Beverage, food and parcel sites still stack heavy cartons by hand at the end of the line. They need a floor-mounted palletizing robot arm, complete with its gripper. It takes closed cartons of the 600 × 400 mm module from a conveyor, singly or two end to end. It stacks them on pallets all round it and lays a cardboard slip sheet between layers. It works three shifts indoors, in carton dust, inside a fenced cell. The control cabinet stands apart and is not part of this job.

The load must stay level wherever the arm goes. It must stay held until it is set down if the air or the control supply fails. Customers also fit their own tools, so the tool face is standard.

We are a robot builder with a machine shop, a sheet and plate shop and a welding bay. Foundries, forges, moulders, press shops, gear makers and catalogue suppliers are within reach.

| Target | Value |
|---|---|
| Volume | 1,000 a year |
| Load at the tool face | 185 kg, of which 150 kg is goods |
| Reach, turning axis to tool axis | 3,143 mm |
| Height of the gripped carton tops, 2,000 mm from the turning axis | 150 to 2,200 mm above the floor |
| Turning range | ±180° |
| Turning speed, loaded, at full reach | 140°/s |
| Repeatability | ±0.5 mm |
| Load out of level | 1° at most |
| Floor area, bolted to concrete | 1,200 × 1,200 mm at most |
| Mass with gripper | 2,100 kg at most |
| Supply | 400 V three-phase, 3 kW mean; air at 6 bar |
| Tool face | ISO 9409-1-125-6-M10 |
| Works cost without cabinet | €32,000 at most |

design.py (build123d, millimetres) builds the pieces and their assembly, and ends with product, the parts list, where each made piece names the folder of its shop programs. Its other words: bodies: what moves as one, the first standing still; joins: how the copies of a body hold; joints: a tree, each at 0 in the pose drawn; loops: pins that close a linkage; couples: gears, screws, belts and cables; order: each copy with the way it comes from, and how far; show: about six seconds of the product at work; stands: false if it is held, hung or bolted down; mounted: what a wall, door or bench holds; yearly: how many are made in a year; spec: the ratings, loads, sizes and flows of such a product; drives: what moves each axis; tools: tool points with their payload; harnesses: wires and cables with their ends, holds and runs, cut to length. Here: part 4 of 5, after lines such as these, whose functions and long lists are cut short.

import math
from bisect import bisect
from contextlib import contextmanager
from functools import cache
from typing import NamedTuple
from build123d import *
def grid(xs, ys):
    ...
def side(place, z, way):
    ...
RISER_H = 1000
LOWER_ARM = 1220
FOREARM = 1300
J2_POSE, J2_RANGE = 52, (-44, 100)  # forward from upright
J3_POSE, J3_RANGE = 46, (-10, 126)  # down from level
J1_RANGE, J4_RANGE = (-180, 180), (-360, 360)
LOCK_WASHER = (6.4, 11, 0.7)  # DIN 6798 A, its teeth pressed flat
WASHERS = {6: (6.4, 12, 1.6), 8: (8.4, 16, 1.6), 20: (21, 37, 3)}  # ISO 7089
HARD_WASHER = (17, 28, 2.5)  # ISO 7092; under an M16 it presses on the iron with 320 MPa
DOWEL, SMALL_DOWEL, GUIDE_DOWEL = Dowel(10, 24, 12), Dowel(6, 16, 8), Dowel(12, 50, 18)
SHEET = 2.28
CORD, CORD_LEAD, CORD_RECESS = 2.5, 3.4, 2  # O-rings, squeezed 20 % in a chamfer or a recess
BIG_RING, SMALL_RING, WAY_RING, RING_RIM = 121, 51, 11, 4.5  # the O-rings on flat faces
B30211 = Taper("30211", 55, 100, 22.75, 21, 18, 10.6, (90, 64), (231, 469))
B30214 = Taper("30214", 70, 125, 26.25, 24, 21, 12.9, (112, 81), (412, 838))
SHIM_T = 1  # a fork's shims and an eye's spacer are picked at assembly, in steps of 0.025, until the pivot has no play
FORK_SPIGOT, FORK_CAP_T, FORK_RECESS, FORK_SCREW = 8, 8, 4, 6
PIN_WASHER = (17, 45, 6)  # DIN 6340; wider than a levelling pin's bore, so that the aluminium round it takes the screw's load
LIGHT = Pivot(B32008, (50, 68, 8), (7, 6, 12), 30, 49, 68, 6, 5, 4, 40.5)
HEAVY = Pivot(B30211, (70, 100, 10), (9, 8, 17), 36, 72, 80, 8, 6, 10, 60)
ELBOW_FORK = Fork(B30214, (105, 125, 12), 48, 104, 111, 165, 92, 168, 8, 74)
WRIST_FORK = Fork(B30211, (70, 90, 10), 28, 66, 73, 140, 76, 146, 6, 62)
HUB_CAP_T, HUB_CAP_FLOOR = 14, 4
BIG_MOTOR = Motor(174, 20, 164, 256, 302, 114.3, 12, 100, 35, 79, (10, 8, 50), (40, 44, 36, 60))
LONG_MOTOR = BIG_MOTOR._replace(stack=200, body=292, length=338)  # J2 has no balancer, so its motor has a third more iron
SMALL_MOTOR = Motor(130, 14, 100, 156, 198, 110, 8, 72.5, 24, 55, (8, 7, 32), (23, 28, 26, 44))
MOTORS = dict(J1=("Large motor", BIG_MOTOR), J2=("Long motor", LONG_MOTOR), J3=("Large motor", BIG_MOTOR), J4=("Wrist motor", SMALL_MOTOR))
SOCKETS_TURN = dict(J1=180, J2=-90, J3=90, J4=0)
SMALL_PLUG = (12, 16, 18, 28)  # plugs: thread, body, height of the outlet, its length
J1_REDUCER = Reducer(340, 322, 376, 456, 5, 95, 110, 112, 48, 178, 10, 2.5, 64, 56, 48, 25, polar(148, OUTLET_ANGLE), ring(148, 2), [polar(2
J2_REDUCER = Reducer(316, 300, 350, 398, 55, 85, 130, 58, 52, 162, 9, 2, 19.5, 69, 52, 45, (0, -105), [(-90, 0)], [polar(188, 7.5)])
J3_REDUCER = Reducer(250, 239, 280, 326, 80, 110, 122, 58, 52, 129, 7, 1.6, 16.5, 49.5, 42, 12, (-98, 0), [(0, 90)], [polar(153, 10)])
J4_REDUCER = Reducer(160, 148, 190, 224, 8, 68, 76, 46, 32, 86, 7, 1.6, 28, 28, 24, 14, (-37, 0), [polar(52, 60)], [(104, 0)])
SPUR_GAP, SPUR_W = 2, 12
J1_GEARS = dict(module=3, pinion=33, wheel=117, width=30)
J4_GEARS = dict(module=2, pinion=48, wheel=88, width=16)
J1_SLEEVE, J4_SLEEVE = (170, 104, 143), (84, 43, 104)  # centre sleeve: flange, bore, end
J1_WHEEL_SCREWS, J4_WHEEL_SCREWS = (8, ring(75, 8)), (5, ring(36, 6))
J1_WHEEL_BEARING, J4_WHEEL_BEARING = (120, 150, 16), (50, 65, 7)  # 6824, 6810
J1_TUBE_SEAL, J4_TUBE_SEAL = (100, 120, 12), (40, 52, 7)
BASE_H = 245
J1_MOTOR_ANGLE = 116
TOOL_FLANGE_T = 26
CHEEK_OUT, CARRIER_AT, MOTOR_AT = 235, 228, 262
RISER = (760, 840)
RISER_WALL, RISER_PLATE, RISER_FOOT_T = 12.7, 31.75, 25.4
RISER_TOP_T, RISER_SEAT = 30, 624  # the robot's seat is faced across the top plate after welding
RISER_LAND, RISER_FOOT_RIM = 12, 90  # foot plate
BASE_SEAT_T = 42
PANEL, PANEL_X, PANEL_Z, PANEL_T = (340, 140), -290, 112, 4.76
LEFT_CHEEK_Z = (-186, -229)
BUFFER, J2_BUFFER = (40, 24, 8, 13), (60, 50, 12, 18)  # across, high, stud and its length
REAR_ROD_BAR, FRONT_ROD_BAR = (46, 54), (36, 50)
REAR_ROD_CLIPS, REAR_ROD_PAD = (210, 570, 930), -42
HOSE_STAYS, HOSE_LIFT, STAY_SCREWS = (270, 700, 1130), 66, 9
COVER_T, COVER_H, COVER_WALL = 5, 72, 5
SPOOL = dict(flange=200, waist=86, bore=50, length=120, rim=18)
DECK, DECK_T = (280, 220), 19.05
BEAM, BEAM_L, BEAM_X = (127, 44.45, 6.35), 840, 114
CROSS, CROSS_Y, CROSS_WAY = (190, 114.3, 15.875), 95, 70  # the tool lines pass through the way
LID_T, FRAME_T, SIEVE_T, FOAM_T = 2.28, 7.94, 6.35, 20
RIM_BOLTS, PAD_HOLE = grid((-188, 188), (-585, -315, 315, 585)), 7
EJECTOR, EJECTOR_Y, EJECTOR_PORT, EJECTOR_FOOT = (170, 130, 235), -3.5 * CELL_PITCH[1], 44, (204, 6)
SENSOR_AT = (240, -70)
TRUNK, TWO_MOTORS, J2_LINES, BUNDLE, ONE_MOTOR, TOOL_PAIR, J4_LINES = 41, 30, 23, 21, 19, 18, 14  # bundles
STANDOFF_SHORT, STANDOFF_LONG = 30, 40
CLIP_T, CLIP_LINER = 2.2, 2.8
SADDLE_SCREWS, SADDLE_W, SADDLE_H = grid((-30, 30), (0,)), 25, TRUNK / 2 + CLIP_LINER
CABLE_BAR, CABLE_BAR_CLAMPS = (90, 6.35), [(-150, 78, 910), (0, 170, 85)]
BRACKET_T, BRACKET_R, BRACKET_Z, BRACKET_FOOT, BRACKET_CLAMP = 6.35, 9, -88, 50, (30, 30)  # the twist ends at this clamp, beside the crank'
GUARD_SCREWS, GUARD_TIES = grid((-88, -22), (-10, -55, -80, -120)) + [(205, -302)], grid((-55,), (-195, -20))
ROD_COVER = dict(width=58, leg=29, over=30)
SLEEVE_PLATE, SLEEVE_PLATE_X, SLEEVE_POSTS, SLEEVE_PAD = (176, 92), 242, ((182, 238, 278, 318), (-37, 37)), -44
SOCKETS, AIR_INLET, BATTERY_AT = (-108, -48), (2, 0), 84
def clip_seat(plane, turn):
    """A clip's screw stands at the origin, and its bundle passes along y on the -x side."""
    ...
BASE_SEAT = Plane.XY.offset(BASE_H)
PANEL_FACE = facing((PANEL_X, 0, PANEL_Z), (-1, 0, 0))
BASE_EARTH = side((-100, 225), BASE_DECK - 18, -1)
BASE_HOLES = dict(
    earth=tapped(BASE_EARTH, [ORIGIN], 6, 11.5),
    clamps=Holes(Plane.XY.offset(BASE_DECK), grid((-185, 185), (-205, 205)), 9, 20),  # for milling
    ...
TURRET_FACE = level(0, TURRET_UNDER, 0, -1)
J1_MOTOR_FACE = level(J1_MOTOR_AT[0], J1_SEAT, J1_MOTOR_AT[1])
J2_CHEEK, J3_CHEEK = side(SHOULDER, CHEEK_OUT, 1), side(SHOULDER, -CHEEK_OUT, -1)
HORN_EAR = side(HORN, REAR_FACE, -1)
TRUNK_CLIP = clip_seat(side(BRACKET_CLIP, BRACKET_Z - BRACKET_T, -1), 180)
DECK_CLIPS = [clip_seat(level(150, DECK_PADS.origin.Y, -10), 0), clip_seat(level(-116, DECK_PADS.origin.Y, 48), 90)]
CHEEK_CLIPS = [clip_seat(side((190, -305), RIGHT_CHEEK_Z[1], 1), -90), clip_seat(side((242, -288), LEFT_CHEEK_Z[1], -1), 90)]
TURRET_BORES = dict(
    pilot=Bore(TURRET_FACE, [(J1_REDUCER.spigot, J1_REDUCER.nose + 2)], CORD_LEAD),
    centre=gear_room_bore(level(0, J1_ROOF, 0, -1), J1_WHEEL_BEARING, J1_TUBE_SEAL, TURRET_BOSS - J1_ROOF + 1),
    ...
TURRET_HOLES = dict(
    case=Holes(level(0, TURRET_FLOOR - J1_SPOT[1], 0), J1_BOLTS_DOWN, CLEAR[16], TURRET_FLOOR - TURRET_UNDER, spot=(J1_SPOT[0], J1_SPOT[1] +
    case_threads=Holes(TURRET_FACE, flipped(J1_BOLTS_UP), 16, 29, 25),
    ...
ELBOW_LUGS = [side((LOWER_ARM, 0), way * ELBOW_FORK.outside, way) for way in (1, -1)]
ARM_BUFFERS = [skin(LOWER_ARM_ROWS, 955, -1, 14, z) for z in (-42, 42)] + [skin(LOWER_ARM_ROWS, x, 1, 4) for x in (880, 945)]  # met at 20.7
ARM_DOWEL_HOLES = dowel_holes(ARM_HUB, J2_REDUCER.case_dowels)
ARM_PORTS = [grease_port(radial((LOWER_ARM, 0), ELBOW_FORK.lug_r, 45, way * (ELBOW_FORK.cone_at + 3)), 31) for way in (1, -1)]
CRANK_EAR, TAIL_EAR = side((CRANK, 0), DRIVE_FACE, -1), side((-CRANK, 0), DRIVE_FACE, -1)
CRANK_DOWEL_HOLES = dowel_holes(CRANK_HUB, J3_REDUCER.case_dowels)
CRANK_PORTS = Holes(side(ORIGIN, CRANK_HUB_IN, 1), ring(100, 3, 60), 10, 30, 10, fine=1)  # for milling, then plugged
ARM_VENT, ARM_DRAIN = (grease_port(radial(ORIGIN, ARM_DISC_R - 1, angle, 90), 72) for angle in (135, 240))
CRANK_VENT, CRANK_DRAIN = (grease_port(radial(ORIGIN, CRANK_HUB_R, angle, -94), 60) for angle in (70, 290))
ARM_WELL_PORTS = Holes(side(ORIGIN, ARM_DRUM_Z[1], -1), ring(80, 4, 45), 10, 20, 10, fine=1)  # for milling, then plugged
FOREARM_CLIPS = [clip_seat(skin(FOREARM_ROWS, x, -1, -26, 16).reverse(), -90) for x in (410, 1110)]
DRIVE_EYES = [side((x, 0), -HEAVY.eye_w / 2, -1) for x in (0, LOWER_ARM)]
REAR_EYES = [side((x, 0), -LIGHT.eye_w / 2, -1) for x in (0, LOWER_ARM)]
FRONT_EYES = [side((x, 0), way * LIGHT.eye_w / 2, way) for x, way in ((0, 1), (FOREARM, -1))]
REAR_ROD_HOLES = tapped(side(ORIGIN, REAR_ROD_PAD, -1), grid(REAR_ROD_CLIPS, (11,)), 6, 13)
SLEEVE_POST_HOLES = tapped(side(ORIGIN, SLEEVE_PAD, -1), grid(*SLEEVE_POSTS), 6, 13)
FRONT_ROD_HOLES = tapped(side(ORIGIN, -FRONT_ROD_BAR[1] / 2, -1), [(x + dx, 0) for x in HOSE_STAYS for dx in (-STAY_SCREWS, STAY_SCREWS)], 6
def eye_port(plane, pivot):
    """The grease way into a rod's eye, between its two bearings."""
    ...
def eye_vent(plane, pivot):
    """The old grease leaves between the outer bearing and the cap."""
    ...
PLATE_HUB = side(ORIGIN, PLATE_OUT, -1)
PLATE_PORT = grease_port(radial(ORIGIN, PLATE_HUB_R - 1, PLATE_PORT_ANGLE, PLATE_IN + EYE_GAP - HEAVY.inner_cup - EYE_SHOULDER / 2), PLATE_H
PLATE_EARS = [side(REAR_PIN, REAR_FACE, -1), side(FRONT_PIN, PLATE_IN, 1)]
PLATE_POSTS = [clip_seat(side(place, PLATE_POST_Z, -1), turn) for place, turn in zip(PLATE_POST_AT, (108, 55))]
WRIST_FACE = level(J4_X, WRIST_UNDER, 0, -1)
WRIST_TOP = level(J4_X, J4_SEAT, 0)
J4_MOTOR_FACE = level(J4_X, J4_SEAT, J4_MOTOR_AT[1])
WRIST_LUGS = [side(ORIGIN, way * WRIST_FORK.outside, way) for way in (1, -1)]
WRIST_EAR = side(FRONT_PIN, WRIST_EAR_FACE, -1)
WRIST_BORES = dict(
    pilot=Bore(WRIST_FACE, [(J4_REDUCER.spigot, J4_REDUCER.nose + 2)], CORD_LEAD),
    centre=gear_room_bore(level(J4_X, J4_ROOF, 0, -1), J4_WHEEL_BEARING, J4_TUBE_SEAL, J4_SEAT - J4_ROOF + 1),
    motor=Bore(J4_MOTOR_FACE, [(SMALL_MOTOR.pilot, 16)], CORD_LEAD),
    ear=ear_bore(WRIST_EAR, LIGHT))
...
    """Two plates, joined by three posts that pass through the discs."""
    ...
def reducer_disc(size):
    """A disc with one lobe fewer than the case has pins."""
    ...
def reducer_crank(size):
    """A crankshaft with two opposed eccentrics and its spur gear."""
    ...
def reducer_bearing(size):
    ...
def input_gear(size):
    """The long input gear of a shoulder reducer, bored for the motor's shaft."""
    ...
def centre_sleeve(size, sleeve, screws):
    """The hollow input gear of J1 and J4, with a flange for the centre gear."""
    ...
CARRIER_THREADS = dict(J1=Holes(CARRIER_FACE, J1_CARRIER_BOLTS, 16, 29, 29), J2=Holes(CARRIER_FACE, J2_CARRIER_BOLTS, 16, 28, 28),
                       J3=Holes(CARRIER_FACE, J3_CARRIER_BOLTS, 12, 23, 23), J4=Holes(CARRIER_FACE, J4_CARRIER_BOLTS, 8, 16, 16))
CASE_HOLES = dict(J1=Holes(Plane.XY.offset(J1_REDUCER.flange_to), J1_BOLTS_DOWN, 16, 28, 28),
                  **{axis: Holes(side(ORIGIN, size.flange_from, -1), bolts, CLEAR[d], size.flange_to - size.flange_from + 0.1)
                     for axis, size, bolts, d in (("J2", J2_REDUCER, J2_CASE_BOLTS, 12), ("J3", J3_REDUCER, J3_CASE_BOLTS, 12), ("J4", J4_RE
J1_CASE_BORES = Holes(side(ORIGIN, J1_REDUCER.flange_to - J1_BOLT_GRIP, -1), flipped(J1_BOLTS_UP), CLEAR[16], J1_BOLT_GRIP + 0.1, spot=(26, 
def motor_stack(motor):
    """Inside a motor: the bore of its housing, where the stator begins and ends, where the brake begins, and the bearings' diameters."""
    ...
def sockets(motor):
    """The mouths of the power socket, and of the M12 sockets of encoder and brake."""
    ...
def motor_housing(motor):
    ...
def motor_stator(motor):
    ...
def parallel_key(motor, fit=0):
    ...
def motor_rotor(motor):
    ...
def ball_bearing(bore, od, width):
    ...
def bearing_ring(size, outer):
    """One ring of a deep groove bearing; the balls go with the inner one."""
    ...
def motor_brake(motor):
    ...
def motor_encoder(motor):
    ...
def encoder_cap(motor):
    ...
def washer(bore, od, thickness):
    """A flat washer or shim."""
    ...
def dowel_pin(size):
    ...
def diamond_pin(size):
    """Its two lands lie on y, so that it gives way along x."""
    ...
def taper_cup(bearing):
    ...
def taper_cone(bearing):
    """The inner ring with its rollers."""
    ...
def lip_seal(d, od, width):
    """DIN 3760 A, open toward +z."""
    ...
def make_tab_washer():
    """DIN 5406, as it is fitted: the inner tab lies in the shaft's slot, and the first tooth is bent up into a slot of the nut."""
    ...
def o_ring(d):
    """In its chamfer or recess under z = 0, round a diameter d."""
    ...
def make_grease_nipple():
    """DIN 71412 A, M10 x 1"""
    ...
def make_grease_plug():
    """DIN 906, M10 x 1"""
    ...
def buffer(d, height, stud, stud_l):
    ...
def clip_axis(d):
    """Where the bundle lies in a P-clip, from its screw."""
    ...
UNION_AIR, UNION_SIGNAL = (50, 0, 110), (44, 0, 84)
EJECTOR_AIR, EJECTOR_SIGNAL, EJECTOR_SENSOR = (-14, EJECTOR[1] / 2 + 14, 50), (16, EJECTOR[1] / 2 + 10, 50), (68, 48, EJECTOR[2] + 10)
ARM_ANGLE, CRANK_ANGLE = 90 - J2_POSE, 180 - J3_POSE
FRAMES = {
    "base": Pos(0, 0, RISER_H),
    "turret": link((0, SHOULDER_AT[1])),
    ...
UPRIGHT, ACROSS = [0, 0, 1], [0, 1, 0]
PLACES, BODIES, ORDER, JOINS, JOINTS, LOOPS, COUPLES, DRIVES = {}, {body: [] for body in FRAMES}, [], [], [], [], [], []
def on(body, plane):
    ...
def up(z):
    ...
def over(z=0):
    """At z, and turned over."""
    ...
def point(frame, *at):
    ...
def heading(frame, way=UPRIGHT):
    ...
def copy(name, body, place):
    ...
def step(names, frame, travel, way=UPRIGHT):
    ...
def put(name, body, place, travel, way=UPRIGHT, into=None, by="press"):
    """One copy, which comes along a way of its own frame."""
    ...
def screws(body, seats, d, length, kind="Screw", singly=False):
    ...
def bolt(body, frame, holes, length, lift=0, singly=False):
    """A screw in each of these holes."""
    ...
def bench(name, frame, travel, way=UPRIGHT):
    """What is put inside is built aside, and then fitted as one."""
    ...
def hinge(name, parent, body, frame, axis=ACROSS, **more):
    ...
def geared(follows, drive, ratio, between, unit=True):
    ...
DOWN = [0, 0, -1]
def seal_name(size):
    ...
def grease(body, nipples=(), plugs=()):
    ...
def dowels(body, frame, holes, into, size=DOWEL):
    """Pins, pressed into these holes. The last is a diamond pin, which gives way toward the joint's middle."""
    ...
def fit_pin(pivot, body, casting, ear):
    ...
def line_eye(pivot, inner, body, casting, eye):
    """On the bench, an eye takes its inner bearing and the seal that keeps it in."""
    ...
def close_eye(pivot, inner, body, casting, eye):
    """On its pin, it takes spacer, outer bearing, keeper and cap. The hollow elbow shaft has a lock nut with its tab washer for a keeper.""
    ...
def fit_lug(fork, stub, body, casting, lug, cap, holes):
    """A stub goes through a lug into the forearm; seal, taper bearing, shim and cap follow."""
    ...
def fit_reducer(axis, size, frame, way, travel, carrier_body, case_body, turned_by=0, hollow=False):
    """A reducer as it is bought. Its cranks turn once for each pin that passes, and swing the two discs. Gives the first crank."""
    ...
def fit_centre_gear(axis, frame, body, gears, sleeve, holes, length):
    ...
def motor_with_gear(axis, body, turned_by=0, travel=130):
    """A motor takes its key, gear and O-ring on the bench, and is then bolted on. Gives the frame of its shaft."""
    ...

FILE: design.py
def fit_pinion_drive(axis, body, bearing, gears, washer, floor, length):
    """bearing: the angle at which the motor stands, seen from the centre gear."""
    rotor = f"{axis} rotor"
    with motor_with_gear(axis, body, bearing + 180 + (bearing * gears["wheel"] + 180) / gears["pinion"] - SOCKETS_TURN[axis]) as shaft:
        pinion = put(f"{axis} pinion", rotor, shaft, 90, DOWN)
        put(f"{axis} pinion washer", rotor, shaft * over(floor), 40)
        screws(rotor, [shaft * over(floor - washer[1])], 8, length)
    geared(rotor, f"{axis} centre gear", -gears["wheel"] / gears["pinion"], [pinion, f"{axis} centre gear-1"], False)


def fit_shoulder(axis, size, body, cheek, flange, angle, length):
    plate = on("turret", cheek)
    frame = plate * over(CARRIER_AT - CHEEK_OUT)
    put(f"O-ring {size.spigot}", body, frame * over(size.flange_to), 150)
    crank = fit_reducer(axis, size, frame, DOWN, 170, "turret", body, angle)
    bolt(body, frame * Rot(0, 0, angle), CASE_HOLES[axis], 50)
    with bench(f"{axis} flange", plate, 40):
        dowels("turret", plate, flange[5], put(f"{axis} flange", "turret", plate, 40))
        put("Grease nipple", "turret", plate * flange[4].plane.location, 12)
        put(f"O-ring {BIG_RING}", "turret", frame, 20)
    for holes in flange[1:3]:
        bolt("turret", plate, holes, 40)
    with motor_with_gear(axis, "turret", travel=200) as shaft:
        seat = shaft * over(CARRIER_AT - MOTOR_AT)
        sun = put(f"{axis} input gear", f"{axis} rotor", seat, 90)
        screws(f"{axis} rotor", [seat * up(size.length + SPUR_GAP + SPUR_W)], 8, length)
    geared(f"{axis} rotor", f"{axis} crankshaft 1", -size.spur_r / size.sun_r, [sun, crank])


# N m without end and at the peak, and degrees a second. Motors of 40 (130), 53 (170), 40 (130) and 12 (35) N m work through 152, 184, 156 and 60.5 to 1 at 85 %,
# which gives 5.2, 8.3, 5.3 and 0.62 kN m; the reducers bear less, and their ratings stand. Weight and payload ask at most 6.3 kN m of J2 and 3.2 kN m of J3.
# Top speed is a limit that is touched for tenths of a second, in the motors' intermittent zone; the controller lowers it for a heavy lift at long reach.
RATINGS = dict(J1=(3900, 9800, 140), J2=(7000, 17500, 130), J3=(4900, 12250, 140), J4=(490, 1225, 305))
MOTOR_SEATS = dict(J1=on("turret", J1_MOTOR_FACE), J2=on("turret", J2_CHEEK) * up(MOTOR_AT - CHEEK_OUT), J3=on("turret", J3_CHEEK) * up(MOTOR_AT - CHEEK_OUT), J4=on("wrist", J4_MOTOR_FACE))
MOTOR_FRAMES, MOTOR_PARTS = {axis: seat * Rot(0, 0, SOCKETS_TURN[axis]) for axis, seat in MOTOR_SEATS.items()}, {}
PANEL_FRAME = on("base", PANEL_FACE.offset(PANEL_T))
UNION_FRAME = on("wrist", WRIST_TOP)
DECK_FRAME = FRAMES["tool"] * up(-SPOOL["length"] - DECK_T)
EJECTOR_FRAME = DECK_FRAME * Pos(0, EJECTOR_Y, -BEAM[0])


def set_axes():
    # The controller also keeps the two arms 21 to 165 degrees apart, clear of the parallelograms' dead points; each range stands here by itself
    hinge("J1", "base", "turret", on("base", BASE_SEAT), UPRIGHT, range=J1_RANGE)
    hinge("J2", "turret", "lower arm", FRAMES["lower arm"], range=[end - J2_POSE for end in J2_RANGE], after={"J3": 25 - J3_POSE})
    hinge("J3", "turret", "crank", FRAMES["crank"], range=[end - J3_POSE for end in J3_RANGE], after={"J2": 60 - J2_POSE})
    hinge("J4", "wrist", "tool", FRAMES["tool"], UPRIGHT, range=J4_RANGE)
    for name, parent, body in (("elbow", "lower arm", "forearm"), ("crank pin", "crank", "drive rod"), ("plate hub", "forearm", "elbow plate"),
                               ("horn pin", "turret", "rear rod"), ("plate pin", "elbow plate", "front rod"), ("wrist pivot", "forearm", "wrist")):
        hinge(name, parent, body, FRAMES[body])
    for body, other, length in (("drive rod", "forearm", LOWER_ARM), ("rear rod", "elbow plate", LOWER_ARM), ("front rod", "wrist", FOREARM)):
        LOOPS.append({"between": [body, other], "at": point(FRAMES[body], length), "axis": ACROSS})


def build_base():
    foot = put("Riser foot", "base", up(0), 50)
    walls = [put(name, "base", Rot(0, 0, turn) * Pos(0, size / 2 - RISER_LAND, RISER_FOOT_T) * Rot(90, 0, 0), 50, DOWN, foot, "weld")
             for name, size, turns in (("Riser side", RISER[1], (0, 180)), ("Riser end", RISER[0], (90, 270))) for turn in turns]
    for x, _, z in CABLE_BAR_CLAMPS:
        flat = put("Cable bar", "base", Plane((x - SADDLE_H - CABLE_BAR[1], 0, z), x_dir=ACROSS, z_dir=(1, 0, 0)).location, RISER_H, (0, 1, 0))
        JOINS.extend([flat, wall, "weld"] for wall in walls[:2])
    top = put("Riser top", "base", up(RISER_H - RISER_TOP_T), 50)
    JOINS.extend([a, b, "weld"] for a, b in grid(walls, [top]) + grid(walls[:2], walls[2:]))
    bolt("base", up(0), JACK_HOLES, 40, 40 - RISER_FOOT_T)
    dowels("base", up(RISER_H - RISER_TOP_T), RISER_DOWEL_HOLES, top, GUIDE_DOWEL)
    with bench("base", up(0), 50):
        put("Base", "base", FRAMES["base"], 50)
        put("Tube bush", "base", FRAMES["base"] * over(BASE_H - BASE_SEAT_T), 240, into="Base-1")
    step([copy("Washer M20", "base", FRAMES["base"] * seat) for seat in BASE_HOLES["feet"].seats()], up(0), 20)
    bolt("base", FRAMES["base"], BASE_HOLES["feet"], 65, WASHERS[20][2])


def build_panel():
    with bench("connector panel", PANEL_FRAME, 50):
        put("Connector panel", "base", on("base", PANEL_FACE), 30)
        for x in SOCKETS:
            put("Panel socket", "base", PANEL_FRAME * Pos(x, 0), 30)
        put("Battery box", "base", PANEL_FRAME * Pos(BATTERY_AT, 0), 30)
        bolt("base", on("base", PANEL_FACE), PANEL_THREADS, 8, 4)
        put("Air inlet", "base", PANEL_FRAME * Pos(*AIR_INLET), 30)
        put("Air inlet nut", "base", PANEL_FRAME * Pos(*AIR_INLET) * over(-PANEL_T), 30)
    bolt("base", FRAMES["base"], BASE_HOLES["panel"], 12, PANEL_T)


def build_j1():
    """On the bench, the reducer's spigot centres it in the turret before the gear's bearing enters. Long dowels then guide both onto the base, before the seal meets the tube."""
    frame, turret, centre = on("base", BASE_SEAT), FRAMES["turret"], TURRET_BORES["centre"]
    pipe = put("J1 cable tube", "base", frame, 40, into="Base-1")
    dowels("base", FRAMES["base"], BASE_HOLES["dowels"], "Base-1", GUIDE_DOWEL)
    put(f"O-ring {BIG_RING}", "base", frame, 230)
    with bench("turret", frame, 240):
        casting = put("Turret", "turret", turret, 50)
        put(seal_name(J1_TUBE_SEAL), "turret", on("turret", centre.plane) * up(-centre.steps[2][1]), 120, into=casting)
        for name in ("case_dowels", "right_dowels", "left_dowels"):
            dowels("turret", turret, TURRET_HOLES[name], casting)
        with bench("J1 reducer", frame, 130, DOWN):
            fit_reducer("J1", J1_REDUCER, frame, UPRIGHT, 50, "base", "turret", hollow=True)
            fit_centre_gear("J1", frame, "turret", J1_GEARS, J1_SLEEVE, J1_WHEEL[1], 40)
            put(f"O-ring {J1_REDUCER.spigot}", "turret", on("turret", TURRET_FACE), 140, DOWN)
        bolt("turret", frame, J1_CASE_BORES, 80)
        step([copy("Hard washer M16", "turret", turret * seat) for seat in TURRET_HOLES["case"].seats()], frame, 20)
        bolt("turret", turret, TURRET_HOLES["case"], 60, HARD_WASHER[2], singly=True)
    bolt("base", FRAMES["base"], BASE_HOLES["carrier"], 65)
    put("Tube bush", "base", frame * up(J1_TUBE_END), 30, into=pipe)
    fit_pinion_drive("J1", "turret", -J1_MOTOR_ANGLE, J1_GEARS, J1_WASHER, -BIG_MOTOR.shaft_l - 1, 25)
    grease("turret", [TURRET_HOLES["inlet"]], [TURRET_HOLES["vent"]])
    grease("base", plugs=[BASE_HOLES["outlet"]])
    for seat in TURRET_HOLES["buffers"].seats() + TURRET_HOLES["rear_buffer"].seats():
        put("J2 buffer", "turret", turret * seat, 25)


def build_shoulder():
    """Lower arm and crank hang from the hoist until their reducers, which enter through the cheeks, are dowelled and bolted to them."""
    with bench("lower arm", FRAMES["lower arm"], 560, (1, 0, 0)):
        put("Lower arm", "lower arm", FRAMES["lower arm"], 50)
        grease("lower arm", ARM_PORTS, [ARM_VENT, ARM_DRAIN, ARM_WELL_PORTS])
        for pad in ARM_BUFFERS:
            put("Buffer", "lower arm", on("lower arm", pad), 20)
    dowels("lower arm", FRAMES["lower arm"], ARM_DOWEL_HOLES, "Lower arm-1")
    fit_shoulder("J2", J2_REDUCER, "lower arm", J2_CHEEK, J2_FLANGE, -ARM_ANGLE, 120)
    with bench("crank", FRAMES["crank"], 500, (1, 0, 0)):
        put("Crank", "crank", FRAMES["crank"], 50)
        grease("crank", plugs=[CRANK_VENT, CRANK_DRAIN, CRANK_PORTS])
    dowels("crank", FRAMES["crank"], CRANK_DOWEL_HOLES, "Crank-1")
    fit_shoulder("J3", J3_REDUCER, "crank", J3_CHEEK, J3_FLANGE, CRANK_ANGLE, 110)


def build_elbow():
    right, left = ELBOW_LUGS
    put("Forearm", "forearm", FRAMES["forearm"], 260, (0, 1, 0))
    fit_lug(ELBOW_FORK, "Elbow stub", "lower arm", "Lower arm-1", right, "Elbow cap", ELBOW_CAP[1])
    fit_lug(ELBOW_FORK, "Elbow shaft", "lower arm", "Lower arm-1", left, "Elbow seal cap", ELBOW_SEAL_CAP[1])
    put(seal_name(WRIST_FORK.seal), "lower arm", on("lower arm", left) * over(FORK_CAP_T), 120, DOWN, "Elbow seal cap-1")
    put("Shaft liner", "forearm", PLACES["Elbow shaft"][0], 230, into="Elbow shaft-1", by="glue")
    housing = put("Wrist housing", "wrist", FRAMES["wrist"], 200, (1, 0, 0))
    for lug in WRIST_LUGS:
        fit_lug(WRIST_FORK, "Wrist stub", "wrist", housing, lug, "Wrist cap", WRIST_CAP[1])


def hang_rod(name, pivot, eyes, inners):
    """A rod goes over its pins from the left. inners: the bodies that hold these pins. Gives what closes each eye."""
    body = name.lower()
    with bench(body, FRAMES[body], pivot.reach + 2, DOWN):
        casting = put(name, body, FRAMES[body], 50)
        pivots = [(pivot, inner, body, casting, eye) for inner, eye in zip(inners, eyes)]
        for each in pivots:
            line_eye(*each)
        grease(body, [eye_port(eye, pivot) for eye in eyes], [eye_vent(eye, pivot) for eye in eyes])
    return pivots


def build_rods():
    fit_pin(LIGHT, "wrist", "Wrist housing-1", WRIST_EAR)
    upper, lower = hang_rod("Front rod", LIGHT, FRONT_EYES, ("elbow plate", "wrist"))
    close_eye(*lower)
    with bench("elbow plate", FRAMES["elbow plate"], 110, DOWN):
        plate = put("Elbow plate", "elbow plate", FRAMES["elbow plate"], 50)
        hub = (HEAVY, "forearm", "elbow plate", plate, PLATE_HUB)
        for ear in PLATE_EARS:
            fit_pin(LIGHT, "elbow plate", plate, ear)
        line_eye(*hub)
        grease("elbow plate", [PLATE_PORT])
    close_eye(*hub)
    put(seal_name(LIGHT.seal), "elbow plate", on("elbow plate", PLATE_HUB) * over(HUB_CAP_T), 30, DOWN, "Hub cap-1")
    close_eye(*upper)
    for pin in ((HEAVY, "crank", "Crank-1", CRANK_EAR), (HEAVY, "forearm", "Forearm-1", TAIL_EAR), (LIGHT, "turret", "Turret-1", HORN_EAR)):
        fit_pin(*pin)
    for hung in (("Drive rod", HEAVY, DRIVE_EYES, ("crank", "forearm")), ("Rear rod", LIGHT, REAR_EYES, ("turret", "elbow plate"))):
        for each in hang_rod(*hung):
            close_eye(*each)


def build_wrist():
    wrist, tool, housing = FRAMES["wrist"], FRAMES["tool"], "Wrist housing-1"
    frame, centre = tool * up(TOOL_FLANGE_T), WRIST_BORES["centre"]
    put(seal_name(J4_TUBE_SEAL), "wrist", on("wrist", centre.plane) * up(-centre.steps[2][1]), 90, into=housing)
    dowels("wrist", wrist, WRIST_HOLES["dowels"], housing, SMALL_DOWEL)
    with bench("J4 reducer", frame, 130, DOWN):
        fit_reducer("J4", J4_REDUCER, frame, UPRIGHT, 50, "tool", "wrist", hollow=True)
        put(f"O-ring {J4_REDUCER.spigot}", "wrist", on("wrist", WRIST_FACE), 60, DOWN)
        fit_centre_gear("J4", frame, "wrist", J4_GEARS, J4_SLEEVE, J4_WHEEL[1], 25)
    bolt("wrist", frame, CASE_HOLES["J4"], 75)
    with bench("tool flange", tool, 170, DOWN):
        flange = put("Tool flange", "tool", tool, 30)
        dowels("tool", tool, TOOL_CARRIER_DOWEL, flange, SMALL_DOWEL)
        put("J4 cable tube", "tool", frame, 30, into=flange)
        put(f"O-ring {SMALL_RING}", "tool", frame, 160)
        grease("tool", plugs=[TOOL_OUTLET])
    bolt("tool", tool, TOOL_FLANGE_HOLES, 30)
    grease("wrist", [WRIST_HOLES["inlet"], *WRIST_PORTS], [WRIST_HOLES["vent"]])
    step([copy("Rotary union", "wrist", UNION_FRAME), copy("Rotary union rotor", "tool", UNION_FRAME)], UNION_FRAME, 40)
    bolt("wrist", wrist, WRIST_HOLES["union"], 20, 8)
    fit_pinion_drive("J4", "wrist", -90, J4_GEARS, J4_WASHER, J4_TEETH[0], 20)


def nuts(d, seats):
    """A washer and a nut on each of the gripper's bolts."""
    for seat in seats:
        put(f"Washer M{d}", "tool", seat, 20)
        put(f"Nut M{d}", "tool", seat * up(WASHERS[d][2]), 20)


def build_gripper():
    tool, under = FRAMES["tool"], DECK_FRAME * up(-BEAM[0] - LID_T - FRAME_T - SIEVE_T)

    def bolt_through(places, length, on_lid=0):
        screws("tool", [under * Pos(*place) * over() for place in places], 6, length, "Sunk screw")
        nuts(6, [DECK_FRAME * Pos(*place, on_lid - BEAM[0]) for place in places])

    def bolt_on_washers(frame, holes, length):
        step([copy("Washer M8", "tool", frame * seat) for seat in holes.seats()], frame, 20)
        bolt("tool", frame, holes, length, WASHERS[8][2])

    with bench("spool", tool, 30, DOWN):
        dowels("tool", tool, SPOOL_DOWEL_HOLE, put("Gripper spool", "tool", tool, 30))
    screws("tool", [tool * seat * over(-SPOOL["rim"]) for seat in SPOOL_TOP_HOLES.seats()], 10, 35)
    with bench("gripper", tool, 60, DOWN):
        sieve = put("Sieve plate", "tool", under, 30)
        step([copy("Check valve", "tool", under * seat) for seat in SIEVE_HOLES[1].seats()], tool, 15, DOWN)
        frame = put("Plenum frame", "tool", under * up(SIEVE_T), 30, into=sieve, by="glue")  # anaerobic sealant on both faces, with the bolts bearing the load
        put("Plenum lid", "tool", under * up(SIEVE_T + FRAME_T), 30, into=frame, by="glue")
        bolt_through(RIM_BOLTS, 30)
        with bench("gripper frame", tool, 30):
            for y in (-CROSS_Y, CROSS_Y):
                put("Cross plate", "tool", DECK_FRAME * Pos(0, y, -CROSS_TOP) * Rot(90, 0, 0), 30, (0, 1, 0))
            for turn in (90, 270):
                beam = DECK_FRAME * Rot(0, 0, turn) * Pos(0, -CROSS[0] / 2, -CROSS_TOP) * Rot(90, 0, 0)
                put("Gripper beam", "tool", beam, 30)
                bolt_on_washers(beam, WEB_HOLES, 25)
        bolt_through(BEAM_PLACES, 35, BEAM[2])
        put(f"O-ring {SMALL_RING}", "tool", EJECTOR_FRAME * up(CORD_RECESS), 20)
        put("Vacuum generator", "tool", EJECTOR_FRAME, 140)
        bolt_through(EJECTOR_PLACES, 35, EJECTOR_FOOT[1])
        put("Foam pad", "tool", under * up(-FOAM_T), 30, DOWN, sieve, "glue")
        dowels("tool", DECK_FRAME, DECK_HOLES["dowels"], put("Gripper deck", "tool", DECK_FRAME, 140))
        for name in ("plates", "beams"):
            bolt_on_washers(DECK_FRAME, DECK_HOLES[name], 40)
        nuts(8, [DECK_FRAME * seat * over(-DECK_T - BEAM[2]) for seat in DECK_HOLES["beams"].seats()])
        put("Sheet sensor", "tool", DECK_FRAME * Pos(*SENSOR_AT, DECK_T), 60)
    for seat in SPOOL_FOOT_HOLES.seats():
        ORDER.append({"put": [copy("Screw M10x35", "tool", tool * seat * over(-SPOOL["rim"]))], "path": [[0, 0, 40], [math.copysign(300, seat.position.X), 0, 0]]})


# Wiring

HOLDS, ENDS = {}, {}


def clip(name, body, seat, d, post=0, under=False):
    """A clip on its seat or on a standoff; under: the standoff holds it down."""
    frame, travel = on(body, seat), 240 if body == "forearm" else 100 if seat in DECK_CLIPS else 30  # the forearm's come through its windows
    if post and not under:
        put(f"Standoff {post}", body, frame, 15)
        frame = frame * up(post)
    HOLDS[name] = {"by": put(f"Cable clip {d}", body, frame, travel), "at": point(frame, *clip_axis(d)), "along": heading(frame, (0, 1, 0))}
    if under:
        put(f"Standoff {post}", body, frame * up(CLIP_T), 15)
    else:
        put("Screw M6x12", body, frame * up(CLIP_T), travel)


def saddle(name, body, frame):
    """A clamp on the trunk."""
    HOLDS[name] = {"by": put("Saddle clamp", body, frame, 50), "at": point(frame, 0, 0, SADDLE_H), "along": heading(frame, (0, 1, 0))}
    for place in SADDLE_SCREWS:
        put("Screw M6x10", body, frame * Pos(*place, CLIP_T), 120)


def stand_off(name, body, holes, z):
    """A flat cover on long standoffs, left of a face at z."""
    step([copy(f"Standoff {STANDOFF_LONG}", body, FRAMES[body] * seat) for seat in holes.seats()], FRAMES[body], 15, DOWN)
    plate = put(name, body, FRAMES[body] * up(z - STANDOFF_LONG - SHEET), 30, DOWN)
    bolt(body, FRAMES[body], holes, 12, STANDOFF_LONG + SHEET)
    return plate

def end(piece, by, frame, at=(0, 0, 0), out=UPRIGHT, **more):
    return {"on": piece, "by": by, "at": point(frame, *at), "out": heading(frame, out), **more}


def dress():
    """Guards, stays, clips, plugs and covers."""
    put("Cable bracket", "turret", on("turret", BRACKET_PLANE), 30, (0, 1, 0))
    bolt("turret", FRAMES["turret"], TURRET_HOLES["bracket"], 20, BRACKET_T)
    for k, x in enumerate(HOSE_STAYS, 1):
        stay = FRAMES["front rod"] * Pos(x, 0, -FRONT_ROD_BAR[1] / 2 - SHEET)
        HOLDS[f"stay{k}"] = {"tie": put("Hose stay", "front rod", stay, 20, DOWN), "at": point(stay, 0, HOSE_LIFT, -TOOL_PAIR / 2), "along": heading(stay, (1, 0, 0))}
    bolt("front rod", FRAMES["front rod"], FRONT_ROD_HOLES, 12, SHEET)
    guard = stand_off("Cable guard", "turret", TURRET_HOLES["guard"], LEFT_CHEEK_Z[1])
    for k, place in enumerate(GUARD_TIES, 1):
        HOLDS[f"guard{k}"] = {"tie": guard, "at": point(FRAMES["turret"], *place, LEFT_CHEEK_Z[1] - STANDOFF_LONG + BUNDLE / 2), "along": UPRIGHT}
    for k, (flat, seat) in enumerate(zip(PLACES["Cable bar"], CABLE_BAR_SEATS), 1):
        saddle(f"riser{k}", "base", flat * seat.location)
    saddle("trunk1", "turret", on("turret", side(BRACKET_CLAMP, BRACKET_Z, 1)))
    for name, body, seat, d, post in (
            ("trunk2", "turret", TRUNK_CLIP, TRUNK, 0), ("deck", "turret", DECK_CLIPS[0], TWO_MOTORS, 0), ("rib", "turret", DECK_CLIPS[1], ONE_MOTOR, 0),
            ("right", "turret", CHEEK_CLIPS[0], J2_LINES, STANDOFF_LONG), ("left", "turret", CHEEK_CLIPS[1], ONE_MOTOR, 0),
            ("plate1", "elbow plate", PLATE_POSTS[0], BUNDLE, STANDOFF_LONG), ("plate2", "elbow plate", PLATE_POSTS[1], TOOL_PAIR, 0),
            ("forearm1", "forearm", FOREARM_CLIPS[0], J4_LINES, 0), ("forearm2", "forearm", FOREARM_CLIPS[1], J4_LINES, 0),
            ("wrist1", "wrist", WRIST_POSTS[0], J4_LINES, STANDOFF_SHORT), ("wrist2", "wrist", WRIST_POSTS[1], TOOL_PAIR, STANDOFF_SHORT)):
        clip(name, body, seat, d, post)
    earth = on("base", BASE_EARTH)
    lock = put("Lock washer M6", "base", earth, 480)
    put("Screw M6x10", "base", earth * up(LOCK_WASHER[2]), 480)
    ENDS["earth"] = end(lock, "ring M6", earth, (0, 0, LOCK_WASHER[2]), (0, -1, 0), row=DOWN)
    for k, seat in enumerate(REAR_ROD_HOLES.seats(), 1):
        clip(f"rod{k}", "rear rod", clip_seat(Plane(seat), 90), BUNDLE, STANDOFF_SHORT, True)
    for axis, frame in MOTOR_FRAMES.items():
        motor, body = MOTORS[axis][1], "wrist" if axis == "J4" else "turret"
        housing, cap = MOTOR_PARTS[axis][:2]
        plugs = (("Power", motor.plug, 4, housing), ("Encoder", SMALL_PLUG, 8, cap), ("Brake", SMALL_PLUG, 4, housing))
        for (name, size, pins, owner), socket, turn in zip(plugs, sockets(motor), PLUG_TURNS[axis]):
            seat = frame * socket.location * Rot(0, 0, turn)
            plug = put(f"{name} plug M{size[0]}", body, seat, 20)
            ENDS[axis + name] = end(owner, f"M{size[0]} {pins}", seat, (size[3], 0, size[2]), (1, 0, 0), drawn=plug, keyed="by length")
    cover = Plane((REAR_ROD_CLIPS[0] - ROD_COVER["over"], 0, REAR_ROD_PAD - CLIP_T - STANDOFF_SHORT), x_dir=(0, 1, 0), z_dir=(1, 0, 0))
    put("Rod cover", "rear rod", on("rear rod", cover), 60, (0, -1, 0))
    bolt("rear rod", FRAMES["rear rod"], REAR_ROD_HOLES, 12, CLIP_T + STANDOFF_SHORT + SHEET)
    stand_off("Sleeve plate", "rear rod", SLEEVE_POST_HOLES, SLEEVE_PAD)
    hub = on("elbow plate", PLATE_HUB)
    put("Elbow cover", "elbow plate", hub, COVER_H)
    put("Grommet", "elbow plate", hub * COVER_MOUTH.plane.location, 20, into="Elbow cover-1", by="snap")
    bolt("elbow plate", hub, COVER_HOLES, 16)


PLUG_TURNS = dict(J1=(0, -55, 100), J2=(0, -55, 130), J3=(0, 55, -130), J4=(40, 55, 90))


def run(*stops, cover=None):
    """Ends, holds and free lengths in turn; (body, x, y, z) is a place that the fitter leads it through."""
    via = [point(FRAMES[stop[0]], *stop[1:]) if isinstance(stop, tuple) else stop for stop in stops]
    return {"via": via, "cover": cover} if cover else via


def breakout(body, at, along):
    return {"at": point(FRAMES[body], *at), "along": heading(FRAMES[body], along)}


TOOL_CORES = [("+24V", "brown", 0.5), ("SHEET", "white", 0.02), ("0V", "blue", 0.5), ("IO-LINK", "black", 0.1)]
ENCODER_CORES = [("5V", "red 0.5 mm2", 0.3), ("0V", "blue 0.5 mm2", 0.3), ("DATA+", "green", 0.02), ("DATA-", "yellow", 0.02), ("BAT+", "pink", 0.001), ("BAT-", "grey", 0.001)]
BRAKE_CORES = [("BRAKE+", "red", 0.5), ("BRAKE-", "white", 0.5)]
MOTOR_CABLES = dict(J1=(6, 13.9, 21), J2=(10, 16.6, 28), J3=(6, 13.9, 21), J4=(1.5, 8.5, 8))  # mm2, across, amps
# The arm's harness parts from the robot's under the rod cover: each pair's kind, and its place across the rear rod
PARTING_X = (REAR_ROD_CLIPS[1] + REAR_ROD_CLIPS[2]) / 2
PAIRS = dict(armPower=("M17 4", 11, -61), armAir=("fitting", -13, -61), armEncoder=("M12 8", 17, -41), armBrake=("M12 4", 0, -41), armSignal=("M12 4", -17, -41))
PAIR_TAILS = (130, 190, 150, 150, 150)


def cable(kind, d, start, stop, cores, first=0):
    return {"kind": f"{kind} robot cable", "d": d, "from": start, "to": stop, "cores": [[net, str(first + k), str(k), colour, amps] for k, (net, colour, amps) in enumerate(cores, 1)]}


def tool_cable(start, stop, first=0):
    return cable("4x0.25 screened", 5.5, start, stop, TOOL_CORES, first)


def motor_cables(axis, starts, to, firsts=(0, 0, 0)):
    """One jacketed, screened cable each for power, encoder and brake."""
    mm2, across, amps = MOTOR_CABLES[axis]
    power = [("U", "black", amps), ("V", "brown", amps), ("W", "grey", amps), ("PE", "green-yellow", 0)]
    kinds = (("Power", f"4x{mm2} screened 600 V", across, power), ("Encoder", "6x0.25 screened twisted-pair", 6.1, ENCODER_CORES), ("Brake", "2x0.5 screened", 5.5, BRAKE_CORES))
    return [cable(kind, d, start, to + plug, [(net if net == "PE" else f"{axis} {net}", *rest) for net, *rest in cores], first) for (plug, kind, d, cores), start, first in zip(kinds, starts, firsts)]


def hose(start, stop):
    return {"kind": "PU hose 12x8", "d": 12, "from": start, "to": stop}


def pair_halves(way, other):
    frame = FRAMES["rear rod"]
    return {name: {"by": kind, "body": "rear rod", "at": point(frame, PARTING_X, y, z), "out": heading(frame, (way, 0, 0)), "mates": f"{other}.{name}", "keyed": "by coding"} for name, (kind, y, z) in PAIRS.items()}


def tails(hold, ends, lengths):
    return [run(hold, length, name) for name, length in zip(ends, lengths)]


def motor_tails(axis, *lengths):
    return tails(axis, [axis + plug for plug in ("Power", "Encoder", "Brake")], lengths)


def harness(name, ends, breakouts, runs, **conductors):
    """It is finished and tested on the bench, and laid before its clips and covers go on."""
    stops = [stop for each in runs for stop in (each["via"] if isinstance(each, dict) else each)]
    used = lambda places: {key: place for key, place in places.items() if key in stops}
    return {"name": name, "after": "Hose stay-3", "ends": used(ENDS | ends), "holds": used(HOLDS | breakouts), "runs": runs, **conductors}


def robot_harness():
    """Its two inserts go down the J1 tube endwise, and are screwed into their housings before the panel is bolted on."""
    ends = {**pair_halves(-1, "Arm"),
            **{name: end("Connector panel-1", f"heavy-duty {pins}", PANEL_FRAME, (x, 0, -18), DOWN, drawn=f"Panel socket-{k}", keyed="coding pins", amps=amps, mm2=mm2)
               for k, (name, x, pins, amps, mm2) in enumerate(zip(("power", "signal"), SOCKETS, (17, 48), (40, 10), (10, 2.5)), 1)},
            "air": end("Air inlet-1", "fitting", PANEL_FRAME, (*AIR_INLET, -22), DOWN),
            "cells": end("Battery box-1", "Micro-Fit 2x4", PANEL_FRAME, (BATTERY_AT, 0, -10), DOWN, row=[0, 1, 0])}
    breakouts = {"panel": breakout("base", (*CABLE_BAR_CLAMPS[0][:2], -30), (0, 0, -1)),
                 "fork": breakout("turret", (-15, -245, -142), (1, -0.1, -0.15)),
                 "J1": breakout("turret", (-240, -195, 158), (-0.25, 0.8, 0.55)),
                 "J2": breakout("turret", (345, -195, 336), (0.5, 0.55, 0.65)),
                 "J3": breakout("turret", (355, -205, -305), (0.5, 0.58, -0.65))}
    runs = [*tails("panel", ("power", "signal", "air"), (210, 210, 225)), run("signal", 175, "cells", cover="sleeve"), run("power", 270, "earth"),
            run("panel", 60, "riser1", 995, ("base", -110, 170, -380), ("base", -20, 300, -700), ("base", 0, 280, -860),
                "riser2", 1850, ("base", 0, 45, -865), ("base", 0, 0, -740), ("base", 0, 0, 200), ("base", 0, 0, 450), "trunk1", cover="sleeve"),
            run("trunk1", 490, ("turret", 0, 125, -73), ("turret", -75, 158, -91), ("turret", -150, 125, -109), ("turret", -182, 30, -117), "trunk2", 290, ("turret", -168, -155, -118), ("turret", -110, -225, -128), "fork", cover="orange sleeve"),
            run("fork", 230, ("turret", 85, -262, -115), "deck", 320, ("turret", 85, -258, 75), ("turret", -20, -258, 85), "rib", 195, "J1", cover="sleeve"),
            run("deck", 445, ("turret", 75, -285, 90), ("turret", 22, -292, 188), ("turret", 70, -288, 272), "right", 203, "J2", cover="sleeve"),
            run("fork", 300, ("turret", 70, -255, -180), ("turret", 150, -265, -240), "left", 157, "J3", cover="sleeve"),
            run("fork", 322, ("turret", 60, -272, -195), ("turret", 12, -282, -250), ("turret", -45, -245, -256), "guard1", 176, "guard2", cover="sleeve"),
            run("guard2", 545, ("turret", -70, 220, -385), "rod1", 361, "rod2", cover="grey sleeve"),
            *tails("rod2", PAIRS, PAIR_TAILS), *motor_tails("J1", 125, 255, 230), *motor_tails("J2", 150, 280, 210), *motor_tails("J3", 151, 285, 210)]
    cables, wires = [hose("air", "armAir"), tool_cable("signal", "armSignal", 24)], [["PE", "power.17", "earth.1", "10 mm2 green-yellow"]]
    for n, axis in enumerate(MOTOR_CABLES):
        cables += motor_cables(axis, ("power", "signal", "signal"), "arm" if axis == "J4" else axis, (4 * n, 6 * n, 36 + 2 * n))
        wires += [[f"{axis} {net}", f"cells.{2 * n + k}", f"signal.{6 * n + 4 + k}", f"AWG24 {colour}", load] for k, (net, colour, load) in enumerate(ENCODER_CORES[4:], 1)]
    return harness("Robot", ends, breakouts, runs, cables=cables, wires=wires)


def arm_harness():
    """J4's cables are drawn in from the wrist; their three slim plugs pass the elbow shaft's liner one after another."""
    ends = {**pair_halves(1, "Robot"),
            "unionAir": end("Rotary union-1", "fitting", UNION_FRAME, UNION_AIR, (1, 0, 0)),
            "unionSignal": end("Rotary union-1", "M12 4", UNION_FRAME, UNION_SIGNAL, (1, 0, 0))}
    runs = [*tails("rod3", PAIRS, PAIR_TAILS),
            run("rod3", 535, ("elbow plate", -500, 240, -385), "plate1", cover="grey sleeve"),
            run("plate1", 1080, ("elbow plate", -94, 71, -303), ("elbow plate", -25, 19, -305), ("forearm", 0, 0, -250), ("forearm", 0, 0, -60), ("forearm", 40, 45, 0), ("forearm", 220, 140, 0),
                "forearm1", 722, "forearm2", 357, ("forearm", 1270, 5, 0), "wrist1", 132, "J4", cover="sleeve"),
            run("plate1", 410, ("elbow plate", -80, 150, -305), "plate2", 790, ("elbow plate", 330, 320, -250), ("elbow plate", 520, 330, -200), "stay1", 431, "stay2", 431, "stay3",
                660, ("wrist", 620, 230, -150), ("wrist", 620, 130, -60), "wrist2", cover="white sleeve"),
            *tails("wrist2", ("unionAir", "unionSignal"), (150, 118)), *motor_tails("J4", 150, 185, 115)]
    cables = [hose("armAir", "unionAir"), tool_cable("armSignal", "unionSignal"), *motor_cables("J4", ("armPower", "armEncoder", "armBrake"), "J4")]
    return harness("Arm", ends, {"J4": breakout("wrist", (270, 40, 54), (1, 0, 0.1))}, runs, cables=cables)


def gripper_harnesses():
    unit, rotor = "Vacuum generator-1", "Rotary union rotor-1"
    lines = (("Gripper air", hose, end(rotor, "lead", UNION_FRAME, (-5, 0, -26), DOWN), end(unit, "fitting", EJECTOR_FRAME, EJECTOR_AIR, (0, 1, 0)), [565, ("tool", -5, 0, 0), ("tool", -8, 0, -125)]),
             ("Gripper signal", tool_cable, end(rotor, "lead", UNION_FRAME, (10, 0, -26), DOWN), end(unit, "M12 4", EJECTOR_FRAME, EJECTOR_SIGNAL, (0, 1, 0)), [535, ("tool", 9, 0, 0), ("tool", 11, 0, -130)]),
             ("Sheet sensor", tool_cable, end(unit, "M12 4", EJECTOR_FRAME, EJECTOR_SENSOR), end("Sheet sensor-1", "M12 4", DECK_FRAME, (*SENSOR_AT, DECK_T + 14)), [355]))
    return [{"name": name, "ends": {"a": a, "b": b}, "runs": [run("a", *way, "b")], "cables": [kind("a", "b")]} for name, kind, a, b, way in lines]


for stage in (set_axes, build_base, build_j1, build_shoulder, build_elbow, build_rods, build_wrist, build_gripper, dress, build_panel):
    stage()


def copies(name, piece):
    return [place * piece for place in PLACES[name]]


if __name__ == "__main__":
    assembly = Compound(children=[
        *copies("Riser foot", make_riser_foot()),  # Riser foot
        *copies("Riser side", make_riser_side()),  # Riser side
        *copies("Riser end", make_riser_end()),  # Riser end
        *copies("Cable bar", make_cable_bar()),  # Cable bar
        *copies("Riser top", make_riser_top()),  # Riser top
        *copies("Base", make_base()),  # Base
        *copies("J1 cable tube", make_j1_cable_tube()),  # J1 cable tube
        *copies("J1 centre gear", make_j1_centre_gear()),  # J1 centre gear
        *copies("Turret", make_turret()),  # Turret
        *copies("J1 pinion", make_j1_pinion()),  # J1 pinion
        *copies("J1 pinion washer", make_j1_pinion_washer()),  # J1 pinion washer
        *copies("Lower arm", make_lower_arm()),  # Lower arm
        *copies("J2 flange", make_j2_flange()),  # J2 flange
        *copies("Crank", make_crank()),  # Crank
        *copies("J3 flange", make_j3_flange()),  # J3 flange
        *copies("Forearm", make_forearm()),  # Forearm
        *copies("Elbow stub", make_elbow_stub()),  # Elbow stub
        *copies("Elbow cap", make_elbow_cap()),  # Elbow cap
        *copies("Elbow shaft", make_elbow_shaft()),  # Elbow shaft
        *copies("Shaft liner", make_shaft_liner()),  # Shaft liner
        *copies("Elbow seal cap", make_elbow_seal_cap()),  # Elbow seal cap
        *copies("Elbow plate", make_elbow_plate()),  # Elbow plate
        *copies("Drive spacer", make_drive_spacer()),  # Drive spacer
        *copies("Hub cap", make_hub_cap()),  # Hub cap
        *copies("Drive pin", make_drive_pin()),  # Drive pin
        *copies("Drive rod", make_drive_rod()),  # Drive rod
        *copies("Drive cap", make_drive_cap()),  # Drive cap
        *copies("Drive keeper", make_drive_keeper()),  # Drive keeper
        *copies("Levelling pin", make_levelling_pin()),  # Levelling pin
        *copies("Rear rod", make_rear_rod()),  # Rear rod
        *copies("Levelling spacer", make_levelling_spacer()),  # Levelling spacer
        *copies("Levelling cap", make_levelling_cap()),  # Levelling cap
        *copies("Levelling keeper", make_levelling_keeper()),  # Levelling keeper
        *copies("Front rod", make_front_rod()),  # Front rod
        *copies("Wrist housing", make_wrist_housing()),  # Wrist housing
        *copies("Wrist stub", make_wrist_stub()),  # Wrist stub
        *copies("Wrist cap", make_wrist_cap()),  # Wrist cap
        *copies("J4 centre gear", make_j4_centre_gear()),  # J4 centre gear
        *copies("Tool flange", make_tool_flange()),  # Tool flange
        *copies("J4 cable tube", make_j4_cable_tube()),  # J4 cable tube
        *copies("J4 pinion", make_j4_pinion()),  # J4 pinion
        *copies("J4 pinion washer", make_j4_pinion_washer()),  # J4 pinion washer
        *copies("Gripper spool", make_gripper_spool()),  # Gripper spool
        *copies("Sieve plate", make_sieve_plate()),  # Sieve plate
        *copies("Foam pad", make_foam_pad()),  # Foam pad
        *copies("Plenum frame", make_plenum_frame()),  # Plenum frame
        *copies("Plenum lid", make_plenum_lid()),  # Plenum lid
        *copies("Gripper beam", make_gripper_beam()),  # Gripper beam
        *copies("Cross plate", make_cross_plate()),  # Cross plate
        *copies("Gripper deck", make_gripper_deck()),  # Gripper deck
        *copies("Connector panel", make_connector_panel()),  # Connector panel
        *copies("Cable guard", make_cable_guard()),  # Cable guard
        *copies("Cable bracket", make_cable_bracket()),  # Cable bracket
        *copies("Sleeve plate", make_sleeve_plate()),  # Sleeve plate
        *copies("Hose stay", make_hose_stay()),  # Hose stay
        *copies("Rod cover", make_rod_cover()),  # Rod cover
        *copies("Elbow cover", make_elbow_cover()),  # Elbow cover
        *copies("J1 reducer case", reducer_case(J1_REDUCER, CASE_HOLES["J1"], J1_CASE_BORES)),  # J1 reducer case
        *copies("J1 reducer carrier", reducer_carrier(J1_REDUCER, CARRIER_THREADS["J1"], GUIDE_DOWEL)),  # J1 reducer carrier
        *copies("J1 main bearing", reducer_bearing(J1_REDUCER)),  # J1 main bearing
        *copies("J1 main seal", reducer_seal(J1_REDUCER)),  # J1 main seal
        *copies("J1 crankshaft", reducer_crank(J1_REDUCER)),  # J1 crankshaft
        *copies("J1 cycloid disc", reducer_disc(J1_REDUCER)),  # J1 cycloid disc
        *copies("J1 input sleeve", centre_sleeve(J1_REDUCER, J1_SLEEVE, J1_WHEEL_SCREWS)),  # J1 input sleeve
        *copies("J1 gear bearing inner", bearing_ring(J1_WHEEL_BEARING, False)),  # J1 gear bearing inner
        *copies("J1 gear bearing outer", bearing_ring(J1_WHEEL_BEARING, True)),  # J1 gear bearing outer
        *copies("Large motor housing", motor_housing(BIG_MOTOR)),  # Large motor housing
        *copies("Large motor brake", motor_brake(BIG_MOTOR)),  # Large motor brake
        *copies("Large motor encoder", motor_encoder(BIG_MOTOR)),  # Large motor encoder
        *copies("Large motor cap", encoder_cap(BIG_MOTOR)),  # Large motor cap
        *copies("Large motor stator", motor_stator(BIG_MOTOR)),  # Large motor stator
        *copies("Large motor rotor", motor_rotor(BIG_MOTOR)),  # Large motor rotor
        *copies("Large motor bearing", ball_bearing(*motor_stack(BIG_MOTOR)[-1], 14)),  # Large motor bearing
        *copies("J2 reducer case", reducer_case(J2_REDUCER, CASE_HOLES["J2"])),  # J2 reducer case
        *copies("J2 reducer carrier", reducer_carrier(J2_REDUCER, CARRIER_THREADS["J2"])),  # J2 reducer carrier
        *copies("J2 main bearing", reducer_bearing(J2_REDUCER)),  # J2 main bearing
        *copies("J2 main seal", reducer_seal(J2_REDUCER)),  # J2 main seal
        *copies("J2 crankshaft", reducer_crank(J2_REDUCER)),  # J2 crankshaft
        *copies("J2 cycloid disc", reducer_disc(J2_REDUCER)),  # J2 cycloid disc
        *copies("J2 input gear", input_gear(J2_REDUCER)),  # J2 input gear
        *copies("Long motor housing", motor_housing(LONG_MOTOR)),  # Long motor housing
        *copies("Long motor brake", motor_brake(LONG_MOTOR)),  # Long motor brake
        *copies("Long motor encoder", motor_encoder(LONG_MOTOR)),  # Long motor encoder
        *copies("Long motor cap", encoder_cap(LONG_MOTOR)),  # Long motor cap
        *copies("Long motor stator", motor_stator(LONG_MOTOR)),  # Long motor stator
        *copies("Long motor rotor", motor_rotor(LONG_MOTOR)),  # Long motor rotor
        *copies("Long motor bearing", ball_bearing(*motor_stack(LONG_MOTOR)[-1], 14)),  # Long motor bearing
        *copies("J3 reducer case", reducer_case(J3_REDUCER, CASE_HOLES["J3"])),  # J3 reducer case
        *copies("J3 reducer carrier", reducer_carrier(J3_REDUCER, CARRIER_THREADS["J3"])),  # J3 reducer carrier
        *copies("J3 main bearing", reducer_bearing(J3_REDUCER)),  # J3 main bearing
        *copies("J3 main seal", reducer_seal(J3_REDUCER)),  # J3 main seal
        *copies("J3 crankshaft", reducer_crank(J3_REDUCER)),  # J3 crankshaft
        *copies("J3 cycloid disc", reducer_disc(J3_REDUCER)),  # J3 cycloid disc
        *copies("J3 input gear", input_gear(J3_REDUCER)),  # J3 input gear
        *copies("J4 reducer case", reducer_case(J4_REDUCER, CASE_HOLES["J4"])),  # J4 reducer case
        *copies("J4 reducer carrier", reducer_carrier(J4_REDUCER, CARRIER_THREADS["J4"], SMALL_DOWEL)),  # J4 reducer carrier
        *copies("J4 main bearing", reducer_bearing(J4_REDUCER)),  # J4 main bearing
        *copies("J4 main seal", reducer_seal(J4_REDUCER)),  # J4 main seal
        *copies("J4 crankshaft", reducer_crank(J4_REDUCER)),  # J4 crankshaft
        *copies("J4 cycloid disc", reducer_disc(J4_REDUCER)),  # J4 cycloid disc
        *copies("J4 input sleeve", centre_sleeve(J4_REDUCER, J4_SLEEVE, J4_WHEEL_SCREWS)),  # J4 input sleeve
        *copies("J4 gear bearing inner", bearing_ring(J4_WHEEL_BEARING, False)),  # J4 gear bearing inner
        *copies("J4 gear bearing outer", bearing_ring(J4_WHEEL_BEARING, True)),  # J4 gear bearing outer
        *copies("Wrist motor housing", motor_housing(SMALL_MOTOR)),  # Wrist motor housing
        *copies("Wrist motor brake", motor_brake(SMALL_MOTOR)),  # Wrist motor brake
        *copies("Wrist motor encoder", motor_encoder(SMALL_MOTOR)),  # Wrist motor encoder
        *copies("Wrist motor cap", encoder_cap(SMALL_MOTOR)),  # Wrist motor cap
        *copies("Wrist motor stator", motor_stator(SMALL_MOTOR)),  # Wrist motor stator
        *copies("Wrist motor rotor", motor_rotor(SMALL_MOTOR)),  # Wrist motor rotor
        *copies("Wrist motor bearing", ball_bearing(*motor_stack(SMALL_MOTOR)[-1], 14)),  # Wrist motor bearing
        *copies("Washer M20", washer(*WASHERS[20])),  # Washer M20
        *copies("Washer M8", washer(*WASHERS[8])),  # Washer M8
        *copies("Washer M6", washer(*WASHERS[6])),  # Washer M6
        *copies("Pin washer", washer(*PIN_WASHER)),  # Pin washer
        *copies("Hard washer M16", washer(*HARD_WASHER)),  # Hard washer M16
        *copies("Diamond pin 6x16", diamond_pin(SMALL_DOWEL)),  # Diamond pin 6x16
        *copies("Diamond pin 10x24", diamond_pin(DOWEL)),  # Diamond pin 10x24
        *copies("Diamond pin 12x50", diamond_pin(GUIDE_DOWEL)),  # Diamond pin 12x50
        *copies("Dowel 10x24", dowel_pin(DOWEL)),  # Dowel 10x24
        *copies("Dowel 12x50", dowel_pin(GUIDE_DOWEL)),  # Dowel 12x50
        *copies("O-ring 11", o_ring(WAY_RING)),  # O-ring 11
        *copies("O-ring 121", o_ring(BIG_RING)),  # O-ring 121
        *copies("O-ring 376", o_ring(J1_REDUCER.spigot)),  # O-ring 376
        *copies("Seal 100x120x12", lip_seal(*J1_TUBE_SEAL)),  # Seal 100x120x12
        *copies("Key 10x8x50", parallel_key(BIG_MOTOR)),  # Key 10x8x50
        *copies("O-ring 114", o_ring(BIG_MOTOR.pilot)),  # O-ring 114
        *copies("Grease nipple", make_grease_nipple()),  # Grease nipple
        *copies("Grease plug", make_grease_plug()),  # Grease plug
        *copies("Buffer", buffer(*BUFFER)),  # Buffer
        *copies("J2 buffer", buffer(*J2_BUFFER)),  # J2 buffer
        *copies("O-ring 350", o_ring(J2_REDUCER.spigot)),  # O-ring 350
        *copies("O-ring 280", o_ring(J3_REDUCER.spigot)),  # O-ring 280
        *copies("Cone 30214", taper_cone(B30214)),  # Cone 30214
        *copies("Cup 30214", taper_cup(B30214)),  # Cup 30214
        *copies("Shim 112x125", washer(B30214.abut[0], B30214.od, SHIM_T)),  # Shim 112x125
        *copies("Seal 105x125x12", lip_seal(*ELBOW_FORK.seal)),  # Seal 105x125x12
        *copies("Seal 70x90x10", lip_seal(*WRIST_FORK.seal)),  # Seal 70x90x10
        *copies("Cone 30211", taper_cone(B30211)),  # Cone 30211
        *copies("Cup 30211", taper_cup(B30211)),  # Cup 30211
        *copies("Shim 90x100", washer(B30211.abut[0], B30211.od, SHIM_T)),  # Shim 90x100
        *copies("Seal 70x100x10", lip_seal(*HEAVY.seal)),  # Seal 70x100x10
        *copies("Tab washer", make_tab_washer()),  # Tab washer
